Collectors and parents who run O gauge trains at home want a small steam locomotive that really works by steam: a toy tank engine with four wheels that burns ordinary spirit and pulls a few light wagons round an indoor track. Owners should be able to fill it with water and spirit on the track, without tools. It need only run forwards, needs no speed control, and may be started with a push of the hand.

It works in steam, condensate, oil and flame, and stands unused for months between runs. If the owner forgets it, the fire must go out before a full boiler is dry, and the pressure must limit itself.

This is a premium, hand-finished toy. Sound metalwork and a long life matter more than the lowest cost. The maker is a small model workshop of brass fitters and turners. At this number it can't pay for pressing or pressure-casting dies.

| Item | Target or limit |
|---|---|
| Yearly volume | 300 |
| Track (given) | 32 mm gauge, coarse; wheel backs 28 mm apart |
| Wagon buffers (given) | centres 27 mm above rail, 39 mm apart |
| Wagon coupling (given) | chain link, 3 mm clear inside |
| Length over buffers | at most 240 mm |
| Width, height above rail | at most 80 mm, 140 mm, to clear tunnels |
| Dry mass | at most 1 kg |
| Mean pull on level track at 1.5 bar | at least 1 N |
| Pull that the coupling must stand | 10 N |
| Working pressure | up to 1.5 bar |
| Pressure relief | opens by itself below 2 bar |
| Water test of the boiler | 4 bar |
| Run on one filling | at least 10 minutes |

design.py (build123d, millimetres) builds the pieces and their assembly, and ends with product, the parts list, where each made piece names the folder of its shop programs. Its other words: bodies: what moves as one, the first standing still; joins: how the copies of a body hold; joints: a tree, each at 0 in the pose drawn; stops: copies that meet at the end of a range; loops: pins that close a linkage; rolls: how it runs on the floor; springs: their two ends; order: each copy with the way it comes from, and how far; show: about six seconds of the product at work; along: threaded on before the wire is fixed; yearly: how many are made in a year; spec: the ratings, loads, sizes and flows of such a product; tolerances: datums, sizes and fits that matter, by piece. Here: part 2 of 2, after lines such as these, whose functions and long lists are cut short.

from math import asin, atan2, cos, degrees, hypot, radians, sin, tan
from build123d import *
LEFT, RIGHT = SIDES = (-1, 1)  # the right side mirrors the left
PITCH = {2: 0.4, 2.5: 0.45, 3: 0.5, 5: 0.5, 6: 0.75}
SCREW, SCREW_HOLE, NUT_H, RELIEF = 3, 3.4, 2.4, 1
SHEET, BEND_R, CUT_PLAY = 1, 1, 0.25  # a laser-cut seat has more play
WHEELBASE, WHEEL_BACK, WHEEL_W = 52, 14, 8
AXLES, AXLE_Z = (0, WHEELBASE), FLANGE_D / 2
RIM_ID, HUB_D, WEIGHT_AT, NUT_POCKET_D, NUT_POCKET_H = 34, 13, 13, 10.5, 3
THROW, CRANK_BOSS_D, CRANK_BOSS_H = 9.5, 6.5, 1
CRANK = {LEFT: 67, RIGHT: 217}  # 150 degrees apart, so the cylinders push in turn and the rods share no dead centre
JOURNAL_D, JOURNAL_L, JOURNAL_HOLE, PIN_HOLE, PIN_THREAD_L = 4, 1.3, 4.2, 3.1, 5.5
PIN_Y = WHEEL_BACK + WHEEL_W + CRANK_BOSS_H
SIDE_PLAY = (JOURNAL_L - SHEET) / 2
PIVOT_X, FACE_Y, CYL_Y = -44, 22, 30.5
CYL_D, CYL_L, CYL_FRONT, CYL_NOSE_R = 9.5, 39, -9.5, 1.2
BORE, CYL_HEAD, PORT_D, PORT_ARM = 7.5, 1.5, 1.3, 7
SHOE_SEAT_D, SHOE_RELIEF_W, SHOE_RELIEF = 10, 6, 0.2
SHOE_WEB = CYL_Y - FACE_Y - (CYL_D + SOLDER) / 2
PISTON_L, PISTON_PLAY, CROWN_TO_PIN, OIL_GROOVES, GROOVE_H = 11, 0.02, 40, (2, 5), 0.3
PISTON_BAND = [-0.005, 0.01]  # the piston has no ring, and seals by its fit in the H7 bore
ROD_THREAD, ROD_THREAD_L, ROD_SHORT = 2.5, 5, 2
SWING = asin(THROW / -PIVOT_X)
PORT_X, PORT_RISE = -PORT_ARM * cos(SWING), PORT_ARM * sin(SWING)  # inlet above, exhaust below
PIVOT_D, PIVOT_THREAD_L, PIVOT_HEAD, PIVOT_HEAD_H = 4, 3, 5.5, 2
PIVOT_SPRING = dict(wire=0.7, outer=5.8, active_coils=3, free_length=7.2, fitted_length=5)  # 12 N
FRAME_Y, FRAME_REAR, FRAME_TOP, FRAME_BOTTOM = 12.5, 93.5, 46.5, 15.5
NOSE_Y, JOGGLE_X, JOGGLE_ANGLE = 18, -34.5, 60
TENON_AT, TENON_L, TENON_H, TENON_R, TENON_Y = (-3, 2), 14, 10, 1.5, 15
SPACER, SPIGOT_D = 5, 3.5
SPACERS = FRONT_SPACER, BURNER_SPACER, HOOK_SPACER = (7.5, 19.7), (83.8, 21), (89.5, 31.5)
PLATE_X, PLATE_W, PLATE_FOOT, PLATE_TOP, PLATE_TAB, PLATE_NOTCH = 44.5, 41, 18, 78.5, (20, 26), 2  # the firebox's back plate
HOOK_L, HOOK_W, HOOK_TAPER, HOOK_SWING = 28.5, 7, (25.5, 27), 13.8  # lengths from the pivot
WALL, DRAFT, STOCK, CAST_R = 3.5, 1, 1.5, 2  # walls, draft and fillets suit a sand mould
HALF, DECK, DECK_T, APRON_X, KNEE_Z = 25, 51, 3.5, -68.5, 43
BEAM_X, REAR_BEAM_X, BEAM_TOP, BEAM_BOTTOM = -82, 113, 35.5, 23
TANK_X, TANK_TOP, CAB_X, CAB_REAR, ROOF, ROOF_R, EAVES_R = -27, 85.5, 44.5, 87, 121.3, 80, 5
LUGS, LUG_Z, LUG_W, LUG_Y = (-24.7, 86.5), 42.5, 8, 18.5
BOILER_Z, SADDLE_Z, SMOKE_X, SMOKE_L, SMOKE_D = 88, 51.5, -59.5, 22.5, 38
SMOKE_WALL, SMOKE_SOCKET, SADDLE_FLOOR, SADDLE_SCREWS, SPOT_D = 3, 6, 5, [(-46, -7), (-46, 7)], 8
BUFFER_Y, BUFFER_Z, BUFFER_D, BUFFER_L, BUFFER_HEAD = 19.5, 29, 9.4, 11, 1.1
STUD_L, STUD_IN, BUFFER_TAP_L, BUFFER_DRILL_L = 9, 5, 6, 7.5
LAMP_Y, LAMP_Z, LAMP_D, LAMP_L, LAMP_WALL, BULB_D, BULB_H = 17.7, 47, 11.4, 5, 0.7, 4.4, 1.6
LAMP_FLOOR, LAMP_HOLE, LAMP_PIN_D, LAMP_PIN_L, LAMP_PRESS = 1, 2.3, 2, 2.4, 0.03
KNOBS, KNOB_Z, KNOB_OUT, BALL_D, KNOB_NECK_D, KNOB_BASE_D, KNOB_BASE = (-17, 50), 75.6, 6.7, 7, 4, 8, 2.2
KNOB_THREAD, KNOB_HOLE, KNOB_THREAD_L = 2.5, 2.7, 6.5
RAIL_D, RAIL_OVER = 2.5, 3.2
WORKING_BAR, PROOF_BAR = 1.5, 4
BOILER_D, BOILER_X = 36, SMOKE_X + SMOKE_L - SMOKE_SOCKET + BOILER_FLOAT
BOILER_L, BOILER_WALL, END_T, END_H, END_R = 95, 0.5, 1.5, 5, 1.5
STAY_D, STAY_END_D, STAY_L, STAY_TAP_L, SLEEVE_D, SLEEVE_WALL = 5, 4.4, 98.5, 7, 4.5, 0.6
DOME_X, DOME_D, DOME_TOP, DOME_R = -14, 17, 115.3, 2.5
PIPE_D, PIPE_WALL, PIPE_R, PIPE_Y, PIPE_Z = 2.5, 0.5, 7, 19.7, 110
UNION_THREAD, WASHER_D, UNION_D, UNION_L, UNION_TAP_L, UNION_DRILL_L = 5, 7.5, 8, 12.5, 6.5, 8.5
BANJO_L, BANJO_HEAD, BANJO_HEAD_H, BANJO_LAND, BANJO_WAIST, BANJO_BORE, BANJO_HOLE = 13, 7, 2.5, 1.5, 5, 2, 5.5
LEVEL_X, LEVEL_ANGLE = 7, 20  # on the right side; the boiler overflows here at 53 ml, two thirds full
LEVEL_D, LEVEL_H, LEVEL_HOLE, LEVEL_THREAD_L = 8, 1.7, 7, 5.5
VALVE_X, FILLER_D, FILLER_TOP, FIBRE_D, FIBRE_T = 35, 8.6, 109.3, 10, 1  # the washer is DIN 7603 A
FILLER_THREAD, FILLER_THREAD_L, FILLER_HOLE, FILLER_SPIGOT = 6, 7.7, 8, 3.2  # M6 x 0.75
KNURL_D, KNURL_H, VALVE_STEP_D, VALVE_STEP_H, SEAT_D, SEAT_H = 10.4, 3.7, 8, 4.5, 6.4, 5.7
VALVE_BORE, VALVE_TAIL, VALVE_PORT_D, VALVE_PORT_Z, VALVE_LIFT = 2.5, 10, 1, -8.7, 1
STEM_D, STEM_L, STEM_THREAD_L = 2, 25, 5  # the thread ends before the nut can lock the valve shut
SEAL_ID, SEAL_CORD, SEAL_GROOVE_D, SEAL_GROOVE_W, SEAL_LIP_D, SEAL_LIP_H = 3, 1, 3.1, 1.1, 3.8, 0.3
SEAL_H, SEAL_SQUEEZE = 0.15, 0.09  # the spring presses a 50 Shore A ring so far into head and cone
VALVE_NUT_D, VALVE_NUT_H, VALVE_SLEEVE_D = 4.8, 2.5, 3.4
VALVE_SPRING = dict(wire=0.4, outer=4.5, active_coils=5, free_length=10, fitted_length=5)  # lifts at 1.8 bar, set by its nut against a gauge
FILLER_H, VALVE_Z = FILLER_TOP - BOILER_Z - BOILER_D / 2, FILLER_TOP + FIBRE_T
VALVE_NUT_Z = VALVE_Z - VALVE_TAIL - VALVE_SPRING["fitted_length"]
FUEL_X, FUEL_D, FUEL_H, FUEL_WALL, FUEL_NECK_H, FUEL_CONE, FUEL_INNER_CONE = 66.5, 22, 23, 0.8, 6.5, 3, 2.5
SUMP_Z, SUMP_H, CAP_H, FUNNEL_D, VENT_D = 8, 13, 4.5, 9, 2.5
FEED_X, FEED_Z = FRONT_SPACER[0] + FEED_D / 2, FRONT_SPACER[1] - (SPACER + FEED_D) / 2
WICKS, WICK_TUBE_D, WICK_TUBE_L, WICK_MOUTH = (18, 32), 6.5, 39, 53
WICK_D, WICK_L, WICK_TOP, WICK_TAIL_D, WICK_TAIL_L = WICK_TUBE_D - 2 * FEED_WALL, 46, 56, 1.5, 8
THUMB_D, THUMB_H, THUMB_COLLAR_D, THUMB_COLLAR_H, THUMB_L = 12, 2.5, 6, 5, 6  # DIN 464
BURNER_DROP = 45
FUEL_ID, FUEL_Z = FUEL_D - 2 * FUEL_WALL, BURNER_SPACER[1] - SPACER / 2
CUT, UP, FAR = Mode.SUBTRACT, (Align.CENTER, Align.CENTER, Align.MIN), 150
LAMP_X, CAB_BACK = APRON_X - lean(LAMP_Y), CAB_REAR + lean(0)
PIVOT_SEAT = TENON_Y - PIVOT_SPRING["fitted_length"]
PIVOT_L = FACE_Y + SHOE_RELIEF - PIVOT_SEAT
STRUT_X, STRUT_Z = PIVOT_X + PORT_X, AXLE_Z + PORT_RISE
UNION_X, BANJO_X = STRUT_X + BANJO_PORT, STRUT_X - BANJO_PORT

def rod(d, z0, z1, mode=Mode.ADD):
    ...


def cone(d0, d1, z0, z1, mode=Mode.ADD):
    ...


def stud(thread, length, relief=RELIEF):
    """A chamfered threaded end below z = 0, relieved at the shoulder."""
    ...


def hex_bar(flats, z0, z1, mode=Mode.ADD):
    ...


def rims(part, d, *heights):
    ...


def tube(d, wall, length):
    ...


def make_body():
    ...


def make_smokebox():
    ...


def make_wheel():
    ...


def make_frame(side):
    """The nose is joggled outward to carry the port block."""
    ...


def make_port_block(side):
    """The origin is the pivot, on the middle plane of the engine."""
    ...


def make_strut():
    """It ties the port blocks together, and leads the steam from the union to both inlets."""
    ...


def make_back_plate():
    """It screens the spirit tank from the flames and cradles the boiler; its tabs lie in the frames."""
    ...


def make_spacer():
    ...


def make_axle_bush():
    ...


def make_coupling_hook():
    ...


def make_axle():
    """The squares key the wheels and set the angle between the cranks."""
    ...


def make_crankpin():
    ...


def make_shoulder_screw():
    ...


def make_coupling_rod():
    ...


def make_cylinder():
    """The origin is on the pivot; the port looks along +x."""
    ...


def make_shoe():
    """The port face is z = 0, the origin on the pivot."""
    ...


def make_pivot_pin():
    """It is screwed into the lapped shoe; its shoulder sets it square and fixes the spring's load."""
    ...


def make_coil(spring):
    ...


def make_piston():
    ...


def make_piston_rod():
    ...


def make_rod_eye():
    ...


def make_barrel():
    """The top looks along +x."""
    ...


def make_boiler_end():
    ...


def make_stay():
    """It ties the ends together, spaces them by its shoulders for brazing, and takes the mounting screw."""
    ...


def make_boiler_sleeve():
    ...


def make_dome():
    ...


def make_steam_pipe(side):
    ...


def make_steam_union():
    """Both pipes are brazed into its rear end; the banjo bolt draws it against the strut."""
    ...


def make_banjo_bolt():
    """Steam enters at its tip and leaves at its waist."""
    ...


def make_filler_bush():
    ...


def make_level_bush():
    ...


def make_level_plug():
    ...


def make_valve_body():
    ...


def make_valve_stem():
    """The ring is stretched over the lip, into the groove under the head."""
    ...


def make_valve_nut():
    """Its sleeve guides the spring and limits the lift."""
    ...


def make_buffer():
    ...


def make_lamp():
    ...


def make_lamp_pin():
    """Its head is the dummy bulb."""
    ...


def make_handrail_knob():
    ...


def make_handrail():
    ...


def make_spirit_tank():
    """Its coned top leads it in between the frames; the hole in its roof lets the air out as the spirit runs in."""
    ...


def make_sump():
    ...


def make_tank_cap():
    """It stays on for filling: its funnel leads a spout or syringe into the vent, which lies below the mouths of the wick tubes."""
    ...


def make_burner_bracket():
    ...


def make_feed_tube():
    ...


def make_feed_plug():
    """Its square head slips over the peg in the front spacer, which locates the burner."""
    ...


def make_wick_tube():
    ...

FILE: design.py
# Bought parts

def hexagon(flats, high):
    with BuildPart(mode=Mode.PRIVATE) as p:
        rod(1.16 * flats, 0, high)
        chamfer(p.edges().filter_by(GeomType.CIRCLE), 0.07 * flats)
        hex_bar(flats, 0, high, Mode.INTERSECT)
    return p.part


def make_nut(thread, flats, high):
    with BuildPart() as p:
        add(hexagon(flats, high))
        rod(thread, 0, high, CUT)
    return p.part

def make_bolt(length):
    with BuildPart() as p:
        add(hexagon(5.5, 2))
        stud(SCREW, length, 0)
    return p.part


def make_screw(length):
    with BuildPart() as p:
        rod(5.6, 0, 2.4)
        fillet(rims(p, 5.6, 2.4), 1.3)
        with Locations((0, 0, 2.4)), PolarLocations(0, 2, angular_range=180):
            Box(2.8, 0.7, 2.6, mode=CUT)
        stud(SCREW, length, 0)
    return p.part


def make_buffer_stud():
    with BuildPart() as p:
        rod(SCREW, -STUD_L, 0)
    return p.part


def make_thumb_screw():
    with BuildPart() as p:
        rod(THUMB_COLLAR_D, 0, THUMB_COLLAR_H)
        rod(THUMB_D, THUMB_COLLAR_H, THUMB_COLLAR_H + THUMB_H)  # its rim is knurled
        stud(SCREW, THUMB_L, 0)
    return p.part


def make_washer(thread, d):
    return tube(d, (d - thread) / 2, FIBRE_T)


def make_valve_seal():
    with BuildPart() as p:
        Torus((SEAL_ID + SEAL_CORD) / 2, SEAL_CORD / 2)  # at its free size, though stretched and squeezed in place
    return p.part


def make_wick():
    """Its tail is thinned: it reaches the floor of the feed tube, and lets the spirit pass."""
    with BuildPart() as p:
        cone(WICK_TAIL_D, WICK_D, 0, WICK_TAIL_L)
        rod(WICK_D, WICK_TAIL_L, WICK_L)  # a 6 mm wick as its tube squeezes it
    return p.part


# Places

def outward(side, x, y, z, angle=0):
    """The piece's z points out of that side; its x is turned up by angle."""
    return Plane((x, side * y, z), (cos(radians(angle)), 0, sin(radians(angle))), (0, side, 0)).location


def lengthwise(x, y, z, way=1):
    """The piece's z points to the rear (1) or the front (-1); its x points up."""
    return Plane((x, y, z), (0, 0, 1), (way, 0, 0)).location


def downward(x, y, z):
    return Location((x, y, z), (180, 0, 0))


PIN = {s: (THROW * cos(radians(a)), AXLE_Z + THROW * sin(radians(a))) for s, a in CRANK.items()}
TILT = {s: degrees(atan2(z - AXLE_Z, x - PIVOT_X)) for s, (x, z) in PIN.items()}
REACH = {s: hypot(x - PIVOT_X, z - AXLE_Z) for s, (x, z) in PIN.items()}
BEAMS = (BEAM_X, -1), (REAR_BEAM_X, 1)
HOOK_X, HOOK_Z = HOOK_SPACER[0], HOOK_SPACER[1] - SPACER / 2


def on_crank(side, x, y, angle=0):
    return outward(side, x + PIN[side][0], y, PIN[side][1], angle)


def on_pivot(side, y):
    return outward(side, PIVOT_X, y, AXLE_Z, TILT[side])


def on_union(x, way=1):
    return lengthwise(x, 0, STRUT_Z, way) * Rot(0, 0, 90)


def on_level(high):
    """The piece's z points out of the barrel, along the level bush."""
    return Location((LEVEL_X, 0, BOILER_Z), (LEVEL_ANGLE - 90, 0, 0)) * Pos(0, 0, BOILER_D / 2 + LEVEL_H + high)


def in_cylinder(side, along):
    return on_pivot(side, CYL_Y) * Location((along, 0, 0), (0, 90, 0))


if __name__ == "__main__":
    wheel, axle, bush, spacer = make_wheel(), make_axle(), make_axle_bush(), make_spacer()
    crankpin, shoulder_screw, link = make_crankpin(), make_shoulder_screw(), make_coupling_rod()
    buffer, knob, nut = make_buffer(), make_handrail_knob(), make_nut(SCREW, 5.5, NUT_H)
    assembly = Compound(children=[
        Location() * make_body(),  # Body-1
        Plane((SMOKE_X + SMOKE_L, 0, BOILER_Z), (0, -1, 0), (-1, 0, 0)).location * make_smokebox(),  # Smokebox-1
        *[downward(x, y, DECK - DECK_T) * make_screw(10) for x, y in SADDLE_SCREWS],  # Saddle screw
        *[lengthwise(x, s * BUFFER_Y, BUFFER_Z, way) * buffer for x, way in BEAMS for s in SIDES],  # Buffer
        *[lengthwise(x + way * STUD_IN, s * BUFFER_Y, BUFFER_Z, way) * make_buffer_stud() for x, way in BEAMS for s in SIDES],  # Buffer stud
        *[lengthwise(LAMP_X, s * LAMP_Y, LAMP_Z, -1) * make_lamp() for s in SIDES],  # Lamp
        *[lengthwise(LAMP_X - LAMP_FLOOR, s * LAMP_Y, LAMP_Z, -1) * make_lamp_pin() for s in SIDES],  # Lamp pin
        *[outward(s, x, HALF, KNOB_Z) * knob for x in KNOBS for s in SIDES],  # Handrail knob
        *[outward(-s, x, WALL - HALF, KNOB_Z) * make_nut(KNOB_THREAD, 5, 2) for x in KNOBS for s in SIDES],  # Knob nut
        *[lengthwise(KNOBS[0] - RAIL_OVER, s * (HALF + KNOB_OUT), KNOB_Z) * make_handrail() for s in SIDES],  # Handrail
        lengthwise(BOILER_X, 0, BOILER_Z) * make_barrel(),  # Barrel-1
        lengthwise(BOILER_X + END_H, 0, BOILER_Z, -1) * make_boiler_end(),  # Boiler end-1
        lengthwise(BOILER_X + BOILER_L - END_H, 0, BOILER_Z) * make_boiler_end(),  # Boiler end-2
        lengthwise(BOILER_X, 0, BOILER_Z) * make_stay(),  # Stay-1
        lengthwise(BOILER_X + STAY_L, 0, BOILER_Z) * make_boiler_sleeve(),  # Boiler sleeve-1
        lengthwise(CAB_BACK, 0, BOILER_Z) * make_screw(35),  # Boiler screw-1
        Location((DOME_X, 0, DOME_TOP), (0, 0, 90)) * make_dome(),  # Dome-1
        Location() * make_steam_pipe(LEFT),  # Left steam pipe-1
        Location() * make_steam_pipe(RIGHT),  # Right steam pipe-1
        on_union(UNION_X) * make_steam_union(),  # Steam union-1
        *[on_union(x) * make_washer(UNION_THREAD, WASHER_D) for x in (BANJO_X, UNION_X - FIBRE_T)],  # Union washer
        on_union(BANJO_X, -1) * make_banjo_bolt(),  # Banjo bolt-1
        on_level(0) * make_level_bush(),  # Level bush-1
        on_level(0) * make_washer(UNION_THREAD, WASHER_D),  # Union washer-3
        on_level(FIBRE_T) * make_level_plug(),  # Level plug-1
        Location((VALVE_X, 0, FILLER_TOP)) * make_filler_bush(),  # Filler bush-1
        Location((VALVE_X, 0, FILLER_TOP)) * make_washer(FILLER_THREAD, FIBRE_D),  # Fibre washer-1
        Location((VALVE_X, 0, VALVE_Z)) * make_valve_body(),  # Valve body-1
        Location((VALVE_X, 0, VALVE_Z + SEAT_H + SEAL_H + SEAL_SQUEEZE - SEAL_CORD / 2)) * make_valve_seal(),  # Valve seal-1
        Location((VALVE_X, 0, VALVE_Z + SEAT_H + SEAL_H)) * make_valve_stem(),  # Valve stem-1

        Location((VALVE_X, 0, VALVE_NUT_Z)) * make_coil(VALVE_SPRING),  # Valve spring-1
        Location((VALVE_X, 0, VALVE_NUT_Z)) * make_valve_nut(),  # Valve nut-1
        downward(VALVE_X, 0, VALVE_NUT_Z - VALVE_NUT_H) * make_nut(STEM_D, 4, 1),  # Lock nut-1
        Location() * make_frame(LEFT),  # Left frame-1
        Location() * make_frame(RIGHT),  # Right frame-1
        Location((PIVOT_X, 0, AXLE_Z)) * make_port_block(LEFT),  # Left port block-1
        Location((PIVOT_X, 0, AXLE_Z)) * make_port_block(RIGHT),  # Right port block-1
        outward(LEFT, STRUT_X, 0, STRUT_Z) * make_strut(),  # Strut-1
        Plane.YZ.offset(PLATE_X).location * make_back_plate(),  # Back plate-1
        *[outward(LEFT, x, 0, z, 90) * spacer for x, z in SPACERS],  # Spacer
        *[outward(s, x, FRAME_Y, AXLE_Z) * bush for x in AXLES for s in SIDES],  # Axle bush
        *[outward(-s, x, SHEET - FRAME_Y, LUG_Z) * make_bolt(10) for x in LUGS for s in SIDES],  # Lug bolt
        *[outward(s, x, LUG_Y, LUG_Z) * nut for x in LUGS for s in SIDES],  # Lug nut
        *[outward(LEFT, x, 0, AXLE_Z, CRANK[LEFT]) * axle for x in AXLES],  # Axle
        *[outward(s, x, WHEEL_BACK, AXLE_Z, CRANK[s]) * wheel for x in AXLES for s in SIDES],  # Wheel
        *[outward(s, x, WHEEL_BACK + WHEEL_W - NUT_POCKET_H, AXLE_Z, 20) * nut for x in AXLES for s in SIDES],  # Axle nut
        *[on_crank(s, WHEELBASE / 2, PIN_Y + SIDE_PLAY) * link for s in SIDES],  # Coupling rod
        *[on_crank(s, 0, PIN_Y) * crankpin for s in SIDES],  # Crankpin
        *[on_crank(s, WHEELBASE, PIN_Y, 90) * shoulder_screw for s in SIDES],  # Shoulder screw
        *[in_cylinder(s, 0) * make_cylinder() for s in SIDES],  # Cylinder
        *[on_pivot(s, FACE_Y) * make_shoe() for s in SIDES],  # Shoe
        *[on_pivot(s, PIVOT_SEAT + PIVOT_L) * Rot(180, 0, 0) * make_pivot_pin() for s in SIDES],  # Pivot pin
        *[on_pivot(s, PIVOT_SEAT) * make_coil(PIVOT_SPRING) for s in SIDES],  # Pivot spring
        *[in_cylinder(s, REACH[s] - CROWN_TO_PIN) * make_piston() for s in SIDES],  # Piston
        *[in_cylinder(s, REACH[s] - CROWN_TO_PIN + PISTON_L) * make_piston_rod() for s in SIDES],  # Piston rod
        *[on_crank(s, 0, CYL_Y, TILT[s]) * make_rod_eye() for s in SIDES],  # Rod eye
        Location((HOOK_X, 0, HOOK_Z - SIDE_PLAY - SHEET)) * make_coupling_hook(),  # Coupling hook-1
        downward(HOOK_X, 0, HOOK_Z) * shoulder_screw,  # Shoulder screw-3
        Location((FUEL_X, 0, FUEL_Z)) * make_spirit_tank(),  # Spirit tank-1
        Location((FUEL_X, 0, SUMP_Z)) * make_sump(),  # Sump-1
        Location((FUEL_X, 0, FUEL_Z + FUEL_H + FUEL_NECK_H)) * make_tank_cap(),  # Tank cap-1
        Location((FUEL_X, 0, FUEL_Z - SHEET)) * make_burner_bracket(),  # Burner bracket-1
        downward(BURNER_SPACER[0], 0, FUEL_Z - SHEET) * make_thumb_screw(),  # Thumb screw-1
        Location((FRONT_SPACER[0], 0, FRONT_SPACER[1] + SPACER / 2)) * make_screw(10),  # Burner peg-1
        lengthwise(FEED_X, 0, FEED_Z) * make_feed_tube(),  # Feed tube-1
        lengthwise(FEED_X, 0, FEED_Z) * make_feed_plug(),  # Feed plug-1
        *[Location((x, 0, WICK_MOUTH - WICK_TUBE_L)) * make_wick_tube() for x in WICKS],  # Wick tube
        *[Location((x, 0, WICK_TOP - WICK_L)) * make_wick() for x in WICKS],  # Wick
    ])


# The product

GREY, BLUE, RED = "#7b7d72 paint", "#6b7680 paint", "#b3262e paint"  # heat-proof paint; port faces, bores and threads stay bare
MADE = {
    ("aluminium A356", GREY): ["Body", "Smokebox"],
    ("aluminium 6061-T6", GREY): ["Lamp"],
    ("brass CC754S", "brass"): ["Wheel"],
    ("brass C260", "brass"): ["Barrel", "Boiler end", "Stay", "Left steam pipe", "Right steam pipe", "Handrail", "Feed tube", "Wick tube"],
    ("brass C360", "brass"): ["Dome", "Filler bush", "Valve body", "Valve stem", "Valve nut", "Handrail knob", "Steam union", "Banjo bolt",
                              "Level bush", "Level plug", "Spirit tank", "Sump", "Tank cap", "Feed plug"],
    ("brass C360", "nickel"): ["Cylinder", "Shoe", "Rod eye", "Buffer"],
    ("brass C360", BLUE): ["Left port block", "Right port block", "Strut"],
    ("mild steel S235", BLUE): ["Spacer"],
    ("brass C360", "#e6dccb paint"): ["Lamp pin"],
    ("phosphor bronze", "bronze"): ["Axle bush", "Piston"],
    ("stainless steel 304", "blackened steel"): ["Boiler sleeve"],
    ("steel DC01", BLUE): ["Left frame", "Right frame", "Back plate"],
    ("stainless steel 303", "stainless steel"): ["Axle", "Crankpin", "Shoulder screw", "Pivot pin", "Piston rod"],
    ("stainless steel 304", "stainless steel"): ["Coupling hook", "Burner bracket", "Pivot spring", "Valve spring"],
    ("nickel silver", "nickel silver"): ["Coupling rod"],
}
pieces = {name: {"folder": name.lower().replace(" ", "_"), "material": material, "finish": finish} for (material, finish), names in MADE.items() for name in names}
pieces["Lamp"]["inside"] = RED
# Steam and water reach the screws, studs and nuts, so all are stainless, grade A2
FASTENERS = {"Saddle screw": "ISO7045 M3x10", "Boiler screw": "ISO7045 M3x35", "Burner peg": "ISO7045 M3x10", "Lug bolt": "ISO4017 M3x10", "Buffer stud": "ROD M3x9",
             "Lug nut": "ISO4032 M3", "Axle nut": "ISO4032 M3", "Knob nut": "ISO4032 M2.5", "Lock nut": "ISO4035 M2"}
pieces |= {name: {"bought": size, "material": "stainless steel 304", "finish": "stainless steel"} for name, size in FASTENERS.items()}
pieces |= {
    "Valve seal": {"bought": "ORING 3x1", "material": "rubber EPDM", "finish": "black rubber"},
    "Fibre washer": {"bought": "fibre sealing washer DIN 7603 A 6 x 10 x 1", "material": "vulcanised fibre", "finish": "#5a4a44 plastic", "grams": 0.1},
    "Union washer": {"bought": "fibre sealing washer DIN 7603 A 5 x 7.5 x 1", "material": "vulcanised fibre", "finish": "#5a4a44 plastic", "grams": 0.03},
    "Wick": {"bought": f"round glass-fibre wick 6 mm, {WICK_L} long", "material": "glass fibre felt", "finish": "white fabric", "grams": 0.5},
    "Thumb screw": {"bought": "knurled thumb screw DIN 464 M3x6", "material": "stainless steel 303", "finish": "stainless steel", "grams": 3.6},
}


def thread(name, male, d, z0, z1, x=0):
    pieces[name].setdefault("threads", []).append({"male": male, "d": d, "pitch": PITCH[d], "from": [x, 0, z0], "to": [x, 0, z1]})


# Every thread gets heat-proof locking compound, but for the safety valve, level plug, banjo bolt, tank cap and thumb screw
for name, d, length in (("Crankpin", SCREW, PIN_THREAD_L), ("Shoulder screw", SCREW, PIN_THREAD_L),
                        ("Pivot pin", SCREW, PIVOT_THREAD_L), ("Piston rod", ROD_THREAD, ROD_THREAD_L),
                        ("Valve body", FILLER_THREAD, FILLER_THREAD_L), ("Tank cap", FILLER_THREAD, FILLER_THREAD_L),
                        ("Thumb screw", SCREW, THUMB_L), ("Level plug", UNION_THREAD, LEVEL_THREAD_L)):
    thread(name, True, d, 0, -length)
thread("Valve stem", True, STEM_D, STEM_THREAD_L - STEM_L, -STEM_L)
thread("Buffer", False, SCREW, 0, BUFFER_TAP_L)
thread("Banjo bolt", True, UNION_THREAD, -BANJO_LAND - BANJO_WAIST, -BANJO_L)
thread("Steam union", False, UNION_THREAD, 0, UNION_TAP_L)
thread("Level bush", False, UNION_THREAD, -LEVEL_H - FILLER_SPIGOT, 0)
thread("Shoe", False, SCREW, SHOE_RELIEF, SHOE_WEB)
thread("Valve nut", False, STEM_D, -VALVE_NUT_H, 0.5)
thread("Wheel", False, SCREW, 0, WHEEL_W + CRANK_BOSS_H, THROW)
thread("Piston", False, ROD_THREAD, PISTON_L - ROD_THREAD_L - 1, PISTON_L)
thread("Filler bush", False, FILLER_THREAD, -FILLER_H - FILLER_SPIGOT, 0)
thread("Spirit tank", False, FILLER_THREAD, FUEL_H - FUEL_WALL, FUEL_H + FUEL_NECK_H)
M3 = {"male": False, "d": SCREW, "pitch": PITCH[SCREW]}
pieces["Spacer"]["threads"] = [M3 | {"from": [-SPACER / 2, 0, 0], "to": [SPACER / 2, 0, 0]}]
pieces["Body"]["threads"] = [M3 | {"from": [x, s * BUFFER_Y, BUFFER_Z], "to": [x + WALL, s * BUFFER_Y, BUFFER_Z]} for x in (BEAM_X, REAR_BEAM_X - WALL) for s in SIDES]

FORE, AFT, ABOVE, BELOW, ACROSS = [-1, 0, 0], [1, 0, 0], [0, 0, 1], [0, 0, -1], [0, -1, 0]
LEVEL_OUT = list(on_level(0).z_axis.direction)
HANDS = ((1, LEFT, "Left"), (2, RIGHT, "Right"))  # odd copies are on the left, even ones on the right


def copies(name, *numbers):
    return [f"{name}-{n}" for n in numbers]


def put(names, way=None, travel=15):
    return {"put": [names] if isinstance(names, str) else names} | ({"from": way, "travel": travel} if way else {})


def soldered(base, *others):
    return [[other, base, "solder"] for other in others]


def hinge(name, on, moves, at, axis=ACROSS, **more):
    return {"name": name, "type": "hinge", "on": on, "moves": moves, "at": list(at), "axis": axis, **more}


def unscrews(name, on, at, axis, d, length, **more):
    return hinge(name, on, name, at, axis, type="screw", pitch=PITCH[d], range=[0, 360 * length / PITCH[d]], comes_out=True, **more)


bodies = {"frame": [],
          "front wheels": ["Axle-1", *copies("Wheel", 1, 2), *copies("Axle nut", 1, 2), *copies("Crankpin", 1, 2)],
          "rear wheels": ["Axle-2", *copies("Wheel", 3, 4), *copies("Axle nut", 3, 4), *copies("Shoulder screw", 1, 2)],
          "filler": ["Valve body-1", "Valve spring-1"], "valve": ["Valve stem-1", "Valve seal-1", "Valve nut-1", "Lock nut-1"],
          "burner": [*[f"{name}-1" for name in ("Spirit tank", "Sump", "Burner bracket", "Feed tube", "Feed plug")], *copies("Wick tube", 1, 2), *copies("Wick", 1, 2)],
          "cap": ["Tank cap-1"], "thumb screw": ["Thumb screw-1"], "level plug": ["Level plug-1"], "hook": ["Coupling hook-1"]}
unscrewed = {"thumb screw": 360 * SPACER / PITCH[SCREW]}
joints = [hinge("drive", "frame", "front wheels", (0, 0, AXLE_Z)), hinge("rear axle", "frame", "rear wheels", (WHEELBASE, 0, AXLE_Z)),
          hinge("hook", "frame", "hook", (HOOK_X, 0, HOOK_Z), ABOVE, range=[-HOOK_SWING, HOOK_SWING]),
          unscrews("filler", "frame", (VALVE_X, 0, VALVE_Z), ABOVE, FILLER_THREAD, FILLER_THREAD_L),
          {"name": "blow off", "type": "slide", "on": "filler", "moves": "valve", "at": [VALVE_X, 0, VALVE_Z], "axis": ABOVE, "range": [0, VALVE_LIFT]},
          unscrews("level plug", "frame", on_level(0).position, LEVEL_OUT, UNION_THREAD, LEVEL_THREAD_L),
          unscrews("thumb screw", "frame", (BURNER_SPACER[0], 0, FUEL_Z), BELOW, SCREW, SPACER, lifted=True),
          {"name": "burner", "type": "slide", "on": "frame", "moves": "burner", "at": [FUEL_X, 0, FUEL_Z], "axis": BELOW, "range": [0, BURNER_DROP],
           "comes_out": True, "lifted": True, "after": unscrewed, "holds_by": ["Thumb screw-1", "Burner bracket-1"]},
          unscrews("cap", "burner", (FUEL_X, 0, FUEL_Z + FUEL_H), ABOVE, FILLER_THREAD, FILLER_THREAD_L, lifted=True, after=unscrewed | {"burner": BURNER_DROP})]
springs = [{"copy": "Valve spring-1", "from": ["valve", [VALVE_X, 0, VALVE_NUT_Z]], "to": ["filler", [VALVE_X, 0, VALVE_Z - VALVE_TAIL]]}]
joins = [*soldered("Barrel-1", "Boiler end-1", "Boiler end-2", "Dome-1", "Filler bush-1", "Level bush-1"), *soldered("Stay-1", "Boiler end-1", "Boiler end-2"),
         *soldered("Sump-1", "Spirit tank-1", "Burner bracket-1", "Feed tube-1"), *soldered("Feed tube-1", "Feed plug-1", "Wick tube-1", "Wick tube-2")]
loops, rail_steps, frame_steps, engine_steps, bolt_steps, flows = [], [], [], [], [], []
for n, s, hand in HANDS:
    link, cylinder, piston = (f"{hand.lower()} {word}" for word in ("rod", "cylinder", "piston"))
    out, pin = [0, s, 0], on_crank(s, 0, CYL_Y).position
    bodies |= {link: [f"Coupling rod-{n}"], piston: [f"{name}-{n}" for name in ("Piston", "Piston rod", "Rod eye")],
               cylinder: [f"{name}-{n}" for name in ("Cylinder", "Shoe", "Pivot pin")]}
    aft = in_cylinder(s, 0).z_axis.direction
    joints += [hinge(link, "front wheels", link, on_crank(s, 0, PIN_Y + JOURNAL_L / 2).position),
               hinge(cylinder, "frame", cylinder, on_pivot(s, NOSE_Y).position),
               {"name": piston, "type": "slide", "on": cylinder, "moves": piston, "at": list(in_cylinder(s, REACH[s] - CROWN_TO_PIN).position), "axis": list(aft)}]
    loops += [{"between": [link, "rear wheels"], "at": list(on_crank(s, WHEELBASE, PIN_Y + JOURNAL_L / 2).position), "axis": ACROSS},
              {"between": [piston, "front wheels"], "at": list(pin), "axis": ACROSS}]
    springs += [{"copy": f"Pivot spring-{n}", "from": [cylinder, list(on_pivot(s, PIVOT_SEAT).position)], "to": ["frame", list(on_pivot(s, TENON_Y).position)]}]
    joins += [*soldered(f"{hand} steam pipe-1", "Dome-1", "Steam union-1"), *soldered(f"Handrail-{n}", *copies("Handrail knob", n, n + 2)),
              *soldered(f"{hand} frame-1", f"{hand} port block-1", *copies("Axle bush", n, n + 2), *copies("Spacer", 1, 2, 3), "Back plate-1"),
              *soldered("Strut-1", f"{hand} port block-1"), *soldered(f"Shoe-{n}", f"Cylinder-{n}"), *soldered(f"Rod eye-{n}", f"Piston rod-{n}"),
              [f"Lamp pin-{n}", "Body-1", "press"], [f"Wick-{n}", f"Wick tube-{n}", "press"]]  # the wick is only pushed in by hand
    rail_steps += [{"group": f"{hand} rail", "steps": [put(f"Handrail-{n}"), put(f"Handrail knob-{n}", FORE), put(f"Handrail knob-{n + 2}", AFT)]},
                   put(f"@{hand} rail", out), {"put": copies("Knob nut", n, n + 2), "path": [[0, -s * 8, 0], [0, 0, -45]]}]
    frame_steps += [put(f"{hand} frame-1", out), put([f"{hand} port block-1", *copies("Axle bush", n, n + 2)], out)]
    engine_steps += [
        put(copies("Wheel", n, n + 2), out), put(copies("Axle nut", n, n + 2), out), put(f"Coupling rod-{n}", out), put([f"Crankpin-{n}", f"Shoulder screw-{n}"], out),
        {"group": piston, "steps": [put(f"Piston rod-{n}"), put(f"Rod eye-{n}", list(aft)), put(f"Piston-{n}", list(-aft))]},
        {"group": cylinder, "steps": [put(f"Shoe-{n}"), put(f"Cylinder-{n}", out), put(f"@{piston}", list(aft), CYL_L)]},
        {"group": f"{hand} pivot", "steps": [put(f"Pivot pin-{n}"), put(f"Pivot spring-{n}", out)]},
        put(f"@{cylinder}", out), {"put": [f"@{hand} pivot"], "path": [[0, -s * 11, 0], [0, 0, -25]]}]
    bolt_steps += [{"put": [f"Lug bolt-{n}"], "path": [[0, -s * 10.5, 0], [-12.8, 0, 0], [0, s * 5.5, 0], [0, 0, -45]]},
                   {"put": [f"Lug bolt-{n + 2}"], "path": [[0, -s * 15.5, 0], [-12, 0, 0], [0, 0, -45]]}, put(copies("Lug nut", n, n + 2), out)]
    # The cylinder's port meets the inlet with the crank down, and the exhaust with the crank up
    down, up = ({"drive": (way * (degrees(SWING) + 90) - CRANK[s]) % 360} for way in (-1, 1))
    inlet = [STRUT_X, s * (FACE_Y + SHOE_WEB / 2), STRUT_Z]
    flows += [{"of": "steam", "bar": WORKING_BAR, "in": [DOME_X, s * (DOME_D / 2 + 1.5), PIPE_Z], "out": inlet, "open": down, "shut": up, "bore": 1}]
exhausting = (on_pivot(LEFT, FACE_Y + SHOE_WEB / 2) * Pos(-PORT_ARM, 0)).position  # the left crank stands up
flows += [{"of": "steam", "bar": WORKING_BAR, "in": list(exhausting), "out": [STRUT_X, -TENON_Y - 1, AXLE_Z - PORT_RISE], "bore": 1},
          {"of": "spirit", "bar": 0, "in": [FUEL_X, 0, FUEL_Z + FUEL_H + FUEL_NECK_H], "out": [WICKS[0] + WICK_D / 2, 0, FEED_Z - 1], "bore": 1.5}]

order = [
    {"group": "boiler", "steps": [put("Stay-1"), put("Boiler end-1", FORE), put("Boiler end-2", AFT), put("Barrel-1", AFT, 100), put(["Dome-1", "Filler bush-1"], ABOVE),
                                  put("Level bush-1", LEVEL_OUT), *[put(f"{hand} steam pipe-1", [0, s, 0], 25) for n, s, hand in HANDS], put("Steam union-1", FORE)]},
    {"group": "burner", "steps": [put("Feed tube-1"), put("Feed plug-1", FORE), put(copies("Wick tube", 1, 2), ABOVE), put("Sump-1", AFT),
                                  put("Burner bracket-1", ABOVE), put("Spirit tank-1", ABOVE), put("Tank cap-1", ABOVE), put(copies("Wick", 1, 2), ABOVE, WICK_L)]},
    {"group": "chassis", "steps": [put([*copies("Spacer", 1, 2, 3), "Back plate-1"]), *frame_steps[:2], put("Strut-1", [0, RIGHT, 0]), *frame_steps[2:],
                                   put("Burner peg-1", ABOVE), put(copies("Axle", 1, 2), ACROSS, 50), *engine_steps]},
    {"group": "safety valve", "steps": [put("Valve stem-1"), *[put(f"Valve {name}-1", BELOW, 30) for name in ("seal", "body", "spring", "nut")], put("Lock nut-1", BELOW)]},
    put("Body-1"), put(copies("Buffer stud", 1, 2), FORE), put(copies("Buffer stud", 3, 4), AFT),
    put(copies("Buffer", 1, 2) + copies("Lamp", 1, 2), FORE), put(copies("Lamp pin", 1, 2), FORE), put(copies("Buffer", 3, 4), AFT), *rail_steps,
    {"put": ["@boiler"], "turn": {"at": [TANK_X, 0, BOILER_Z - BOILER_D / 2], "axis": [0, 1, 0], "angle": 3.5}, "path": [[22, 0, 0], [0, 0, -100]]},
    {"put": ["Smokebox-1"], "path": [[-6, 0, 0], [0, 0, 70]]}, put(copies("Saddle screw", 1, 2), BELOW),
    {"put": ["Boiler sleeve-1"], "path": [[0, 0, -23], [-8, 0, 0], [0, 0, -45]]}, put("Boiler screw-1", AFT, 40),
    put("@chassis", BELOW, 65), *bolt_steps,
    {"group": "banjo", "steps": [put("Banjo bolt-1"), put("Union washer-1", AFT)]},
    put("Union washer-2", BELOW), {"put": ["@banjo"], "path": [[-BANJO_L - 1, 0, 0], [0, 0, -25]]},
    put("Coupling hook-1", AFT, 35), put("Shoulder screw-3", BELOW, 25), put("@burner", BELOW, 60), put("Thumb screw-1", BELOW),
    *[put(name, LEVEL_OUT) for name in ("Union washer-3", "Level plug-1")], put("Fibre washer-1", ABOVE), put("@safety valve", ABOVE, 30)]

product = {
    "name": "Live steam toy tank locomotive", "yearly": 300,
    "pieces": pieces, "bodies": bodies, "joins": joins, "joints": joints, "loops": loops, "springs": springs, "order": order,
    "stops": [{"joint": "blow off", "at": 0, "between": ["Valve seal-1", "Valve body-1"]}, {"joint": "blow off", "at": VALVE_LIFT, "between": ["Valve nut-1", "Valve body-1"]},
              *[{"joint": "hook", "at": s * HOOK_SWING, "between": ["Coupling hook-1", "Body-1"]} for s in SIDES]],
    "tolerances": {"Piston": {"datums": [[(BORE - PISTON_PLAY) / 2, 0, PISTON_L - RELIEF]],
                              "features": [{"at": [(BORE - PISTON_PLAY) / 2, 0, z - RELIEF], "size": PISTON_BAND} for z in (*OIL_GROOVES, PISTON_L)]}},
    "rolls": {"along": FORE, "wheels": [["drive", "Wheel-1"], ["rear axle", "Wheel-3"]], "driven_by": "drive"},
    "spec": {"size": [217, 72, 124], "grams": 800,
             "loads": [{"in": name, "bar": PROOF_BAR} for name in ("Barrel-1", "Dome-1", "Cylinder-1")] + [{"on": "Coupling hook-1", "newtons": 10, "way": AFT}],
             "hot": {"Barrel-1": 130, "Wick-1": 900, "Wick-2": 900},  # the flames; the wet wicks stay near 80 C
             "work": [{"drive": "drive", "by": "fluid", "out": "left piston", "travel": 2 * THROW}],
             "flows": flows},
    "show": [{"move": {"blow off": VALVE_LIFT}, "seconds": 0.5}, {"move": {"blow off": 0}, "seconds": 0.5}, {"move": {"drive": 1080}, "seconds": 5, "steady": True}],
}
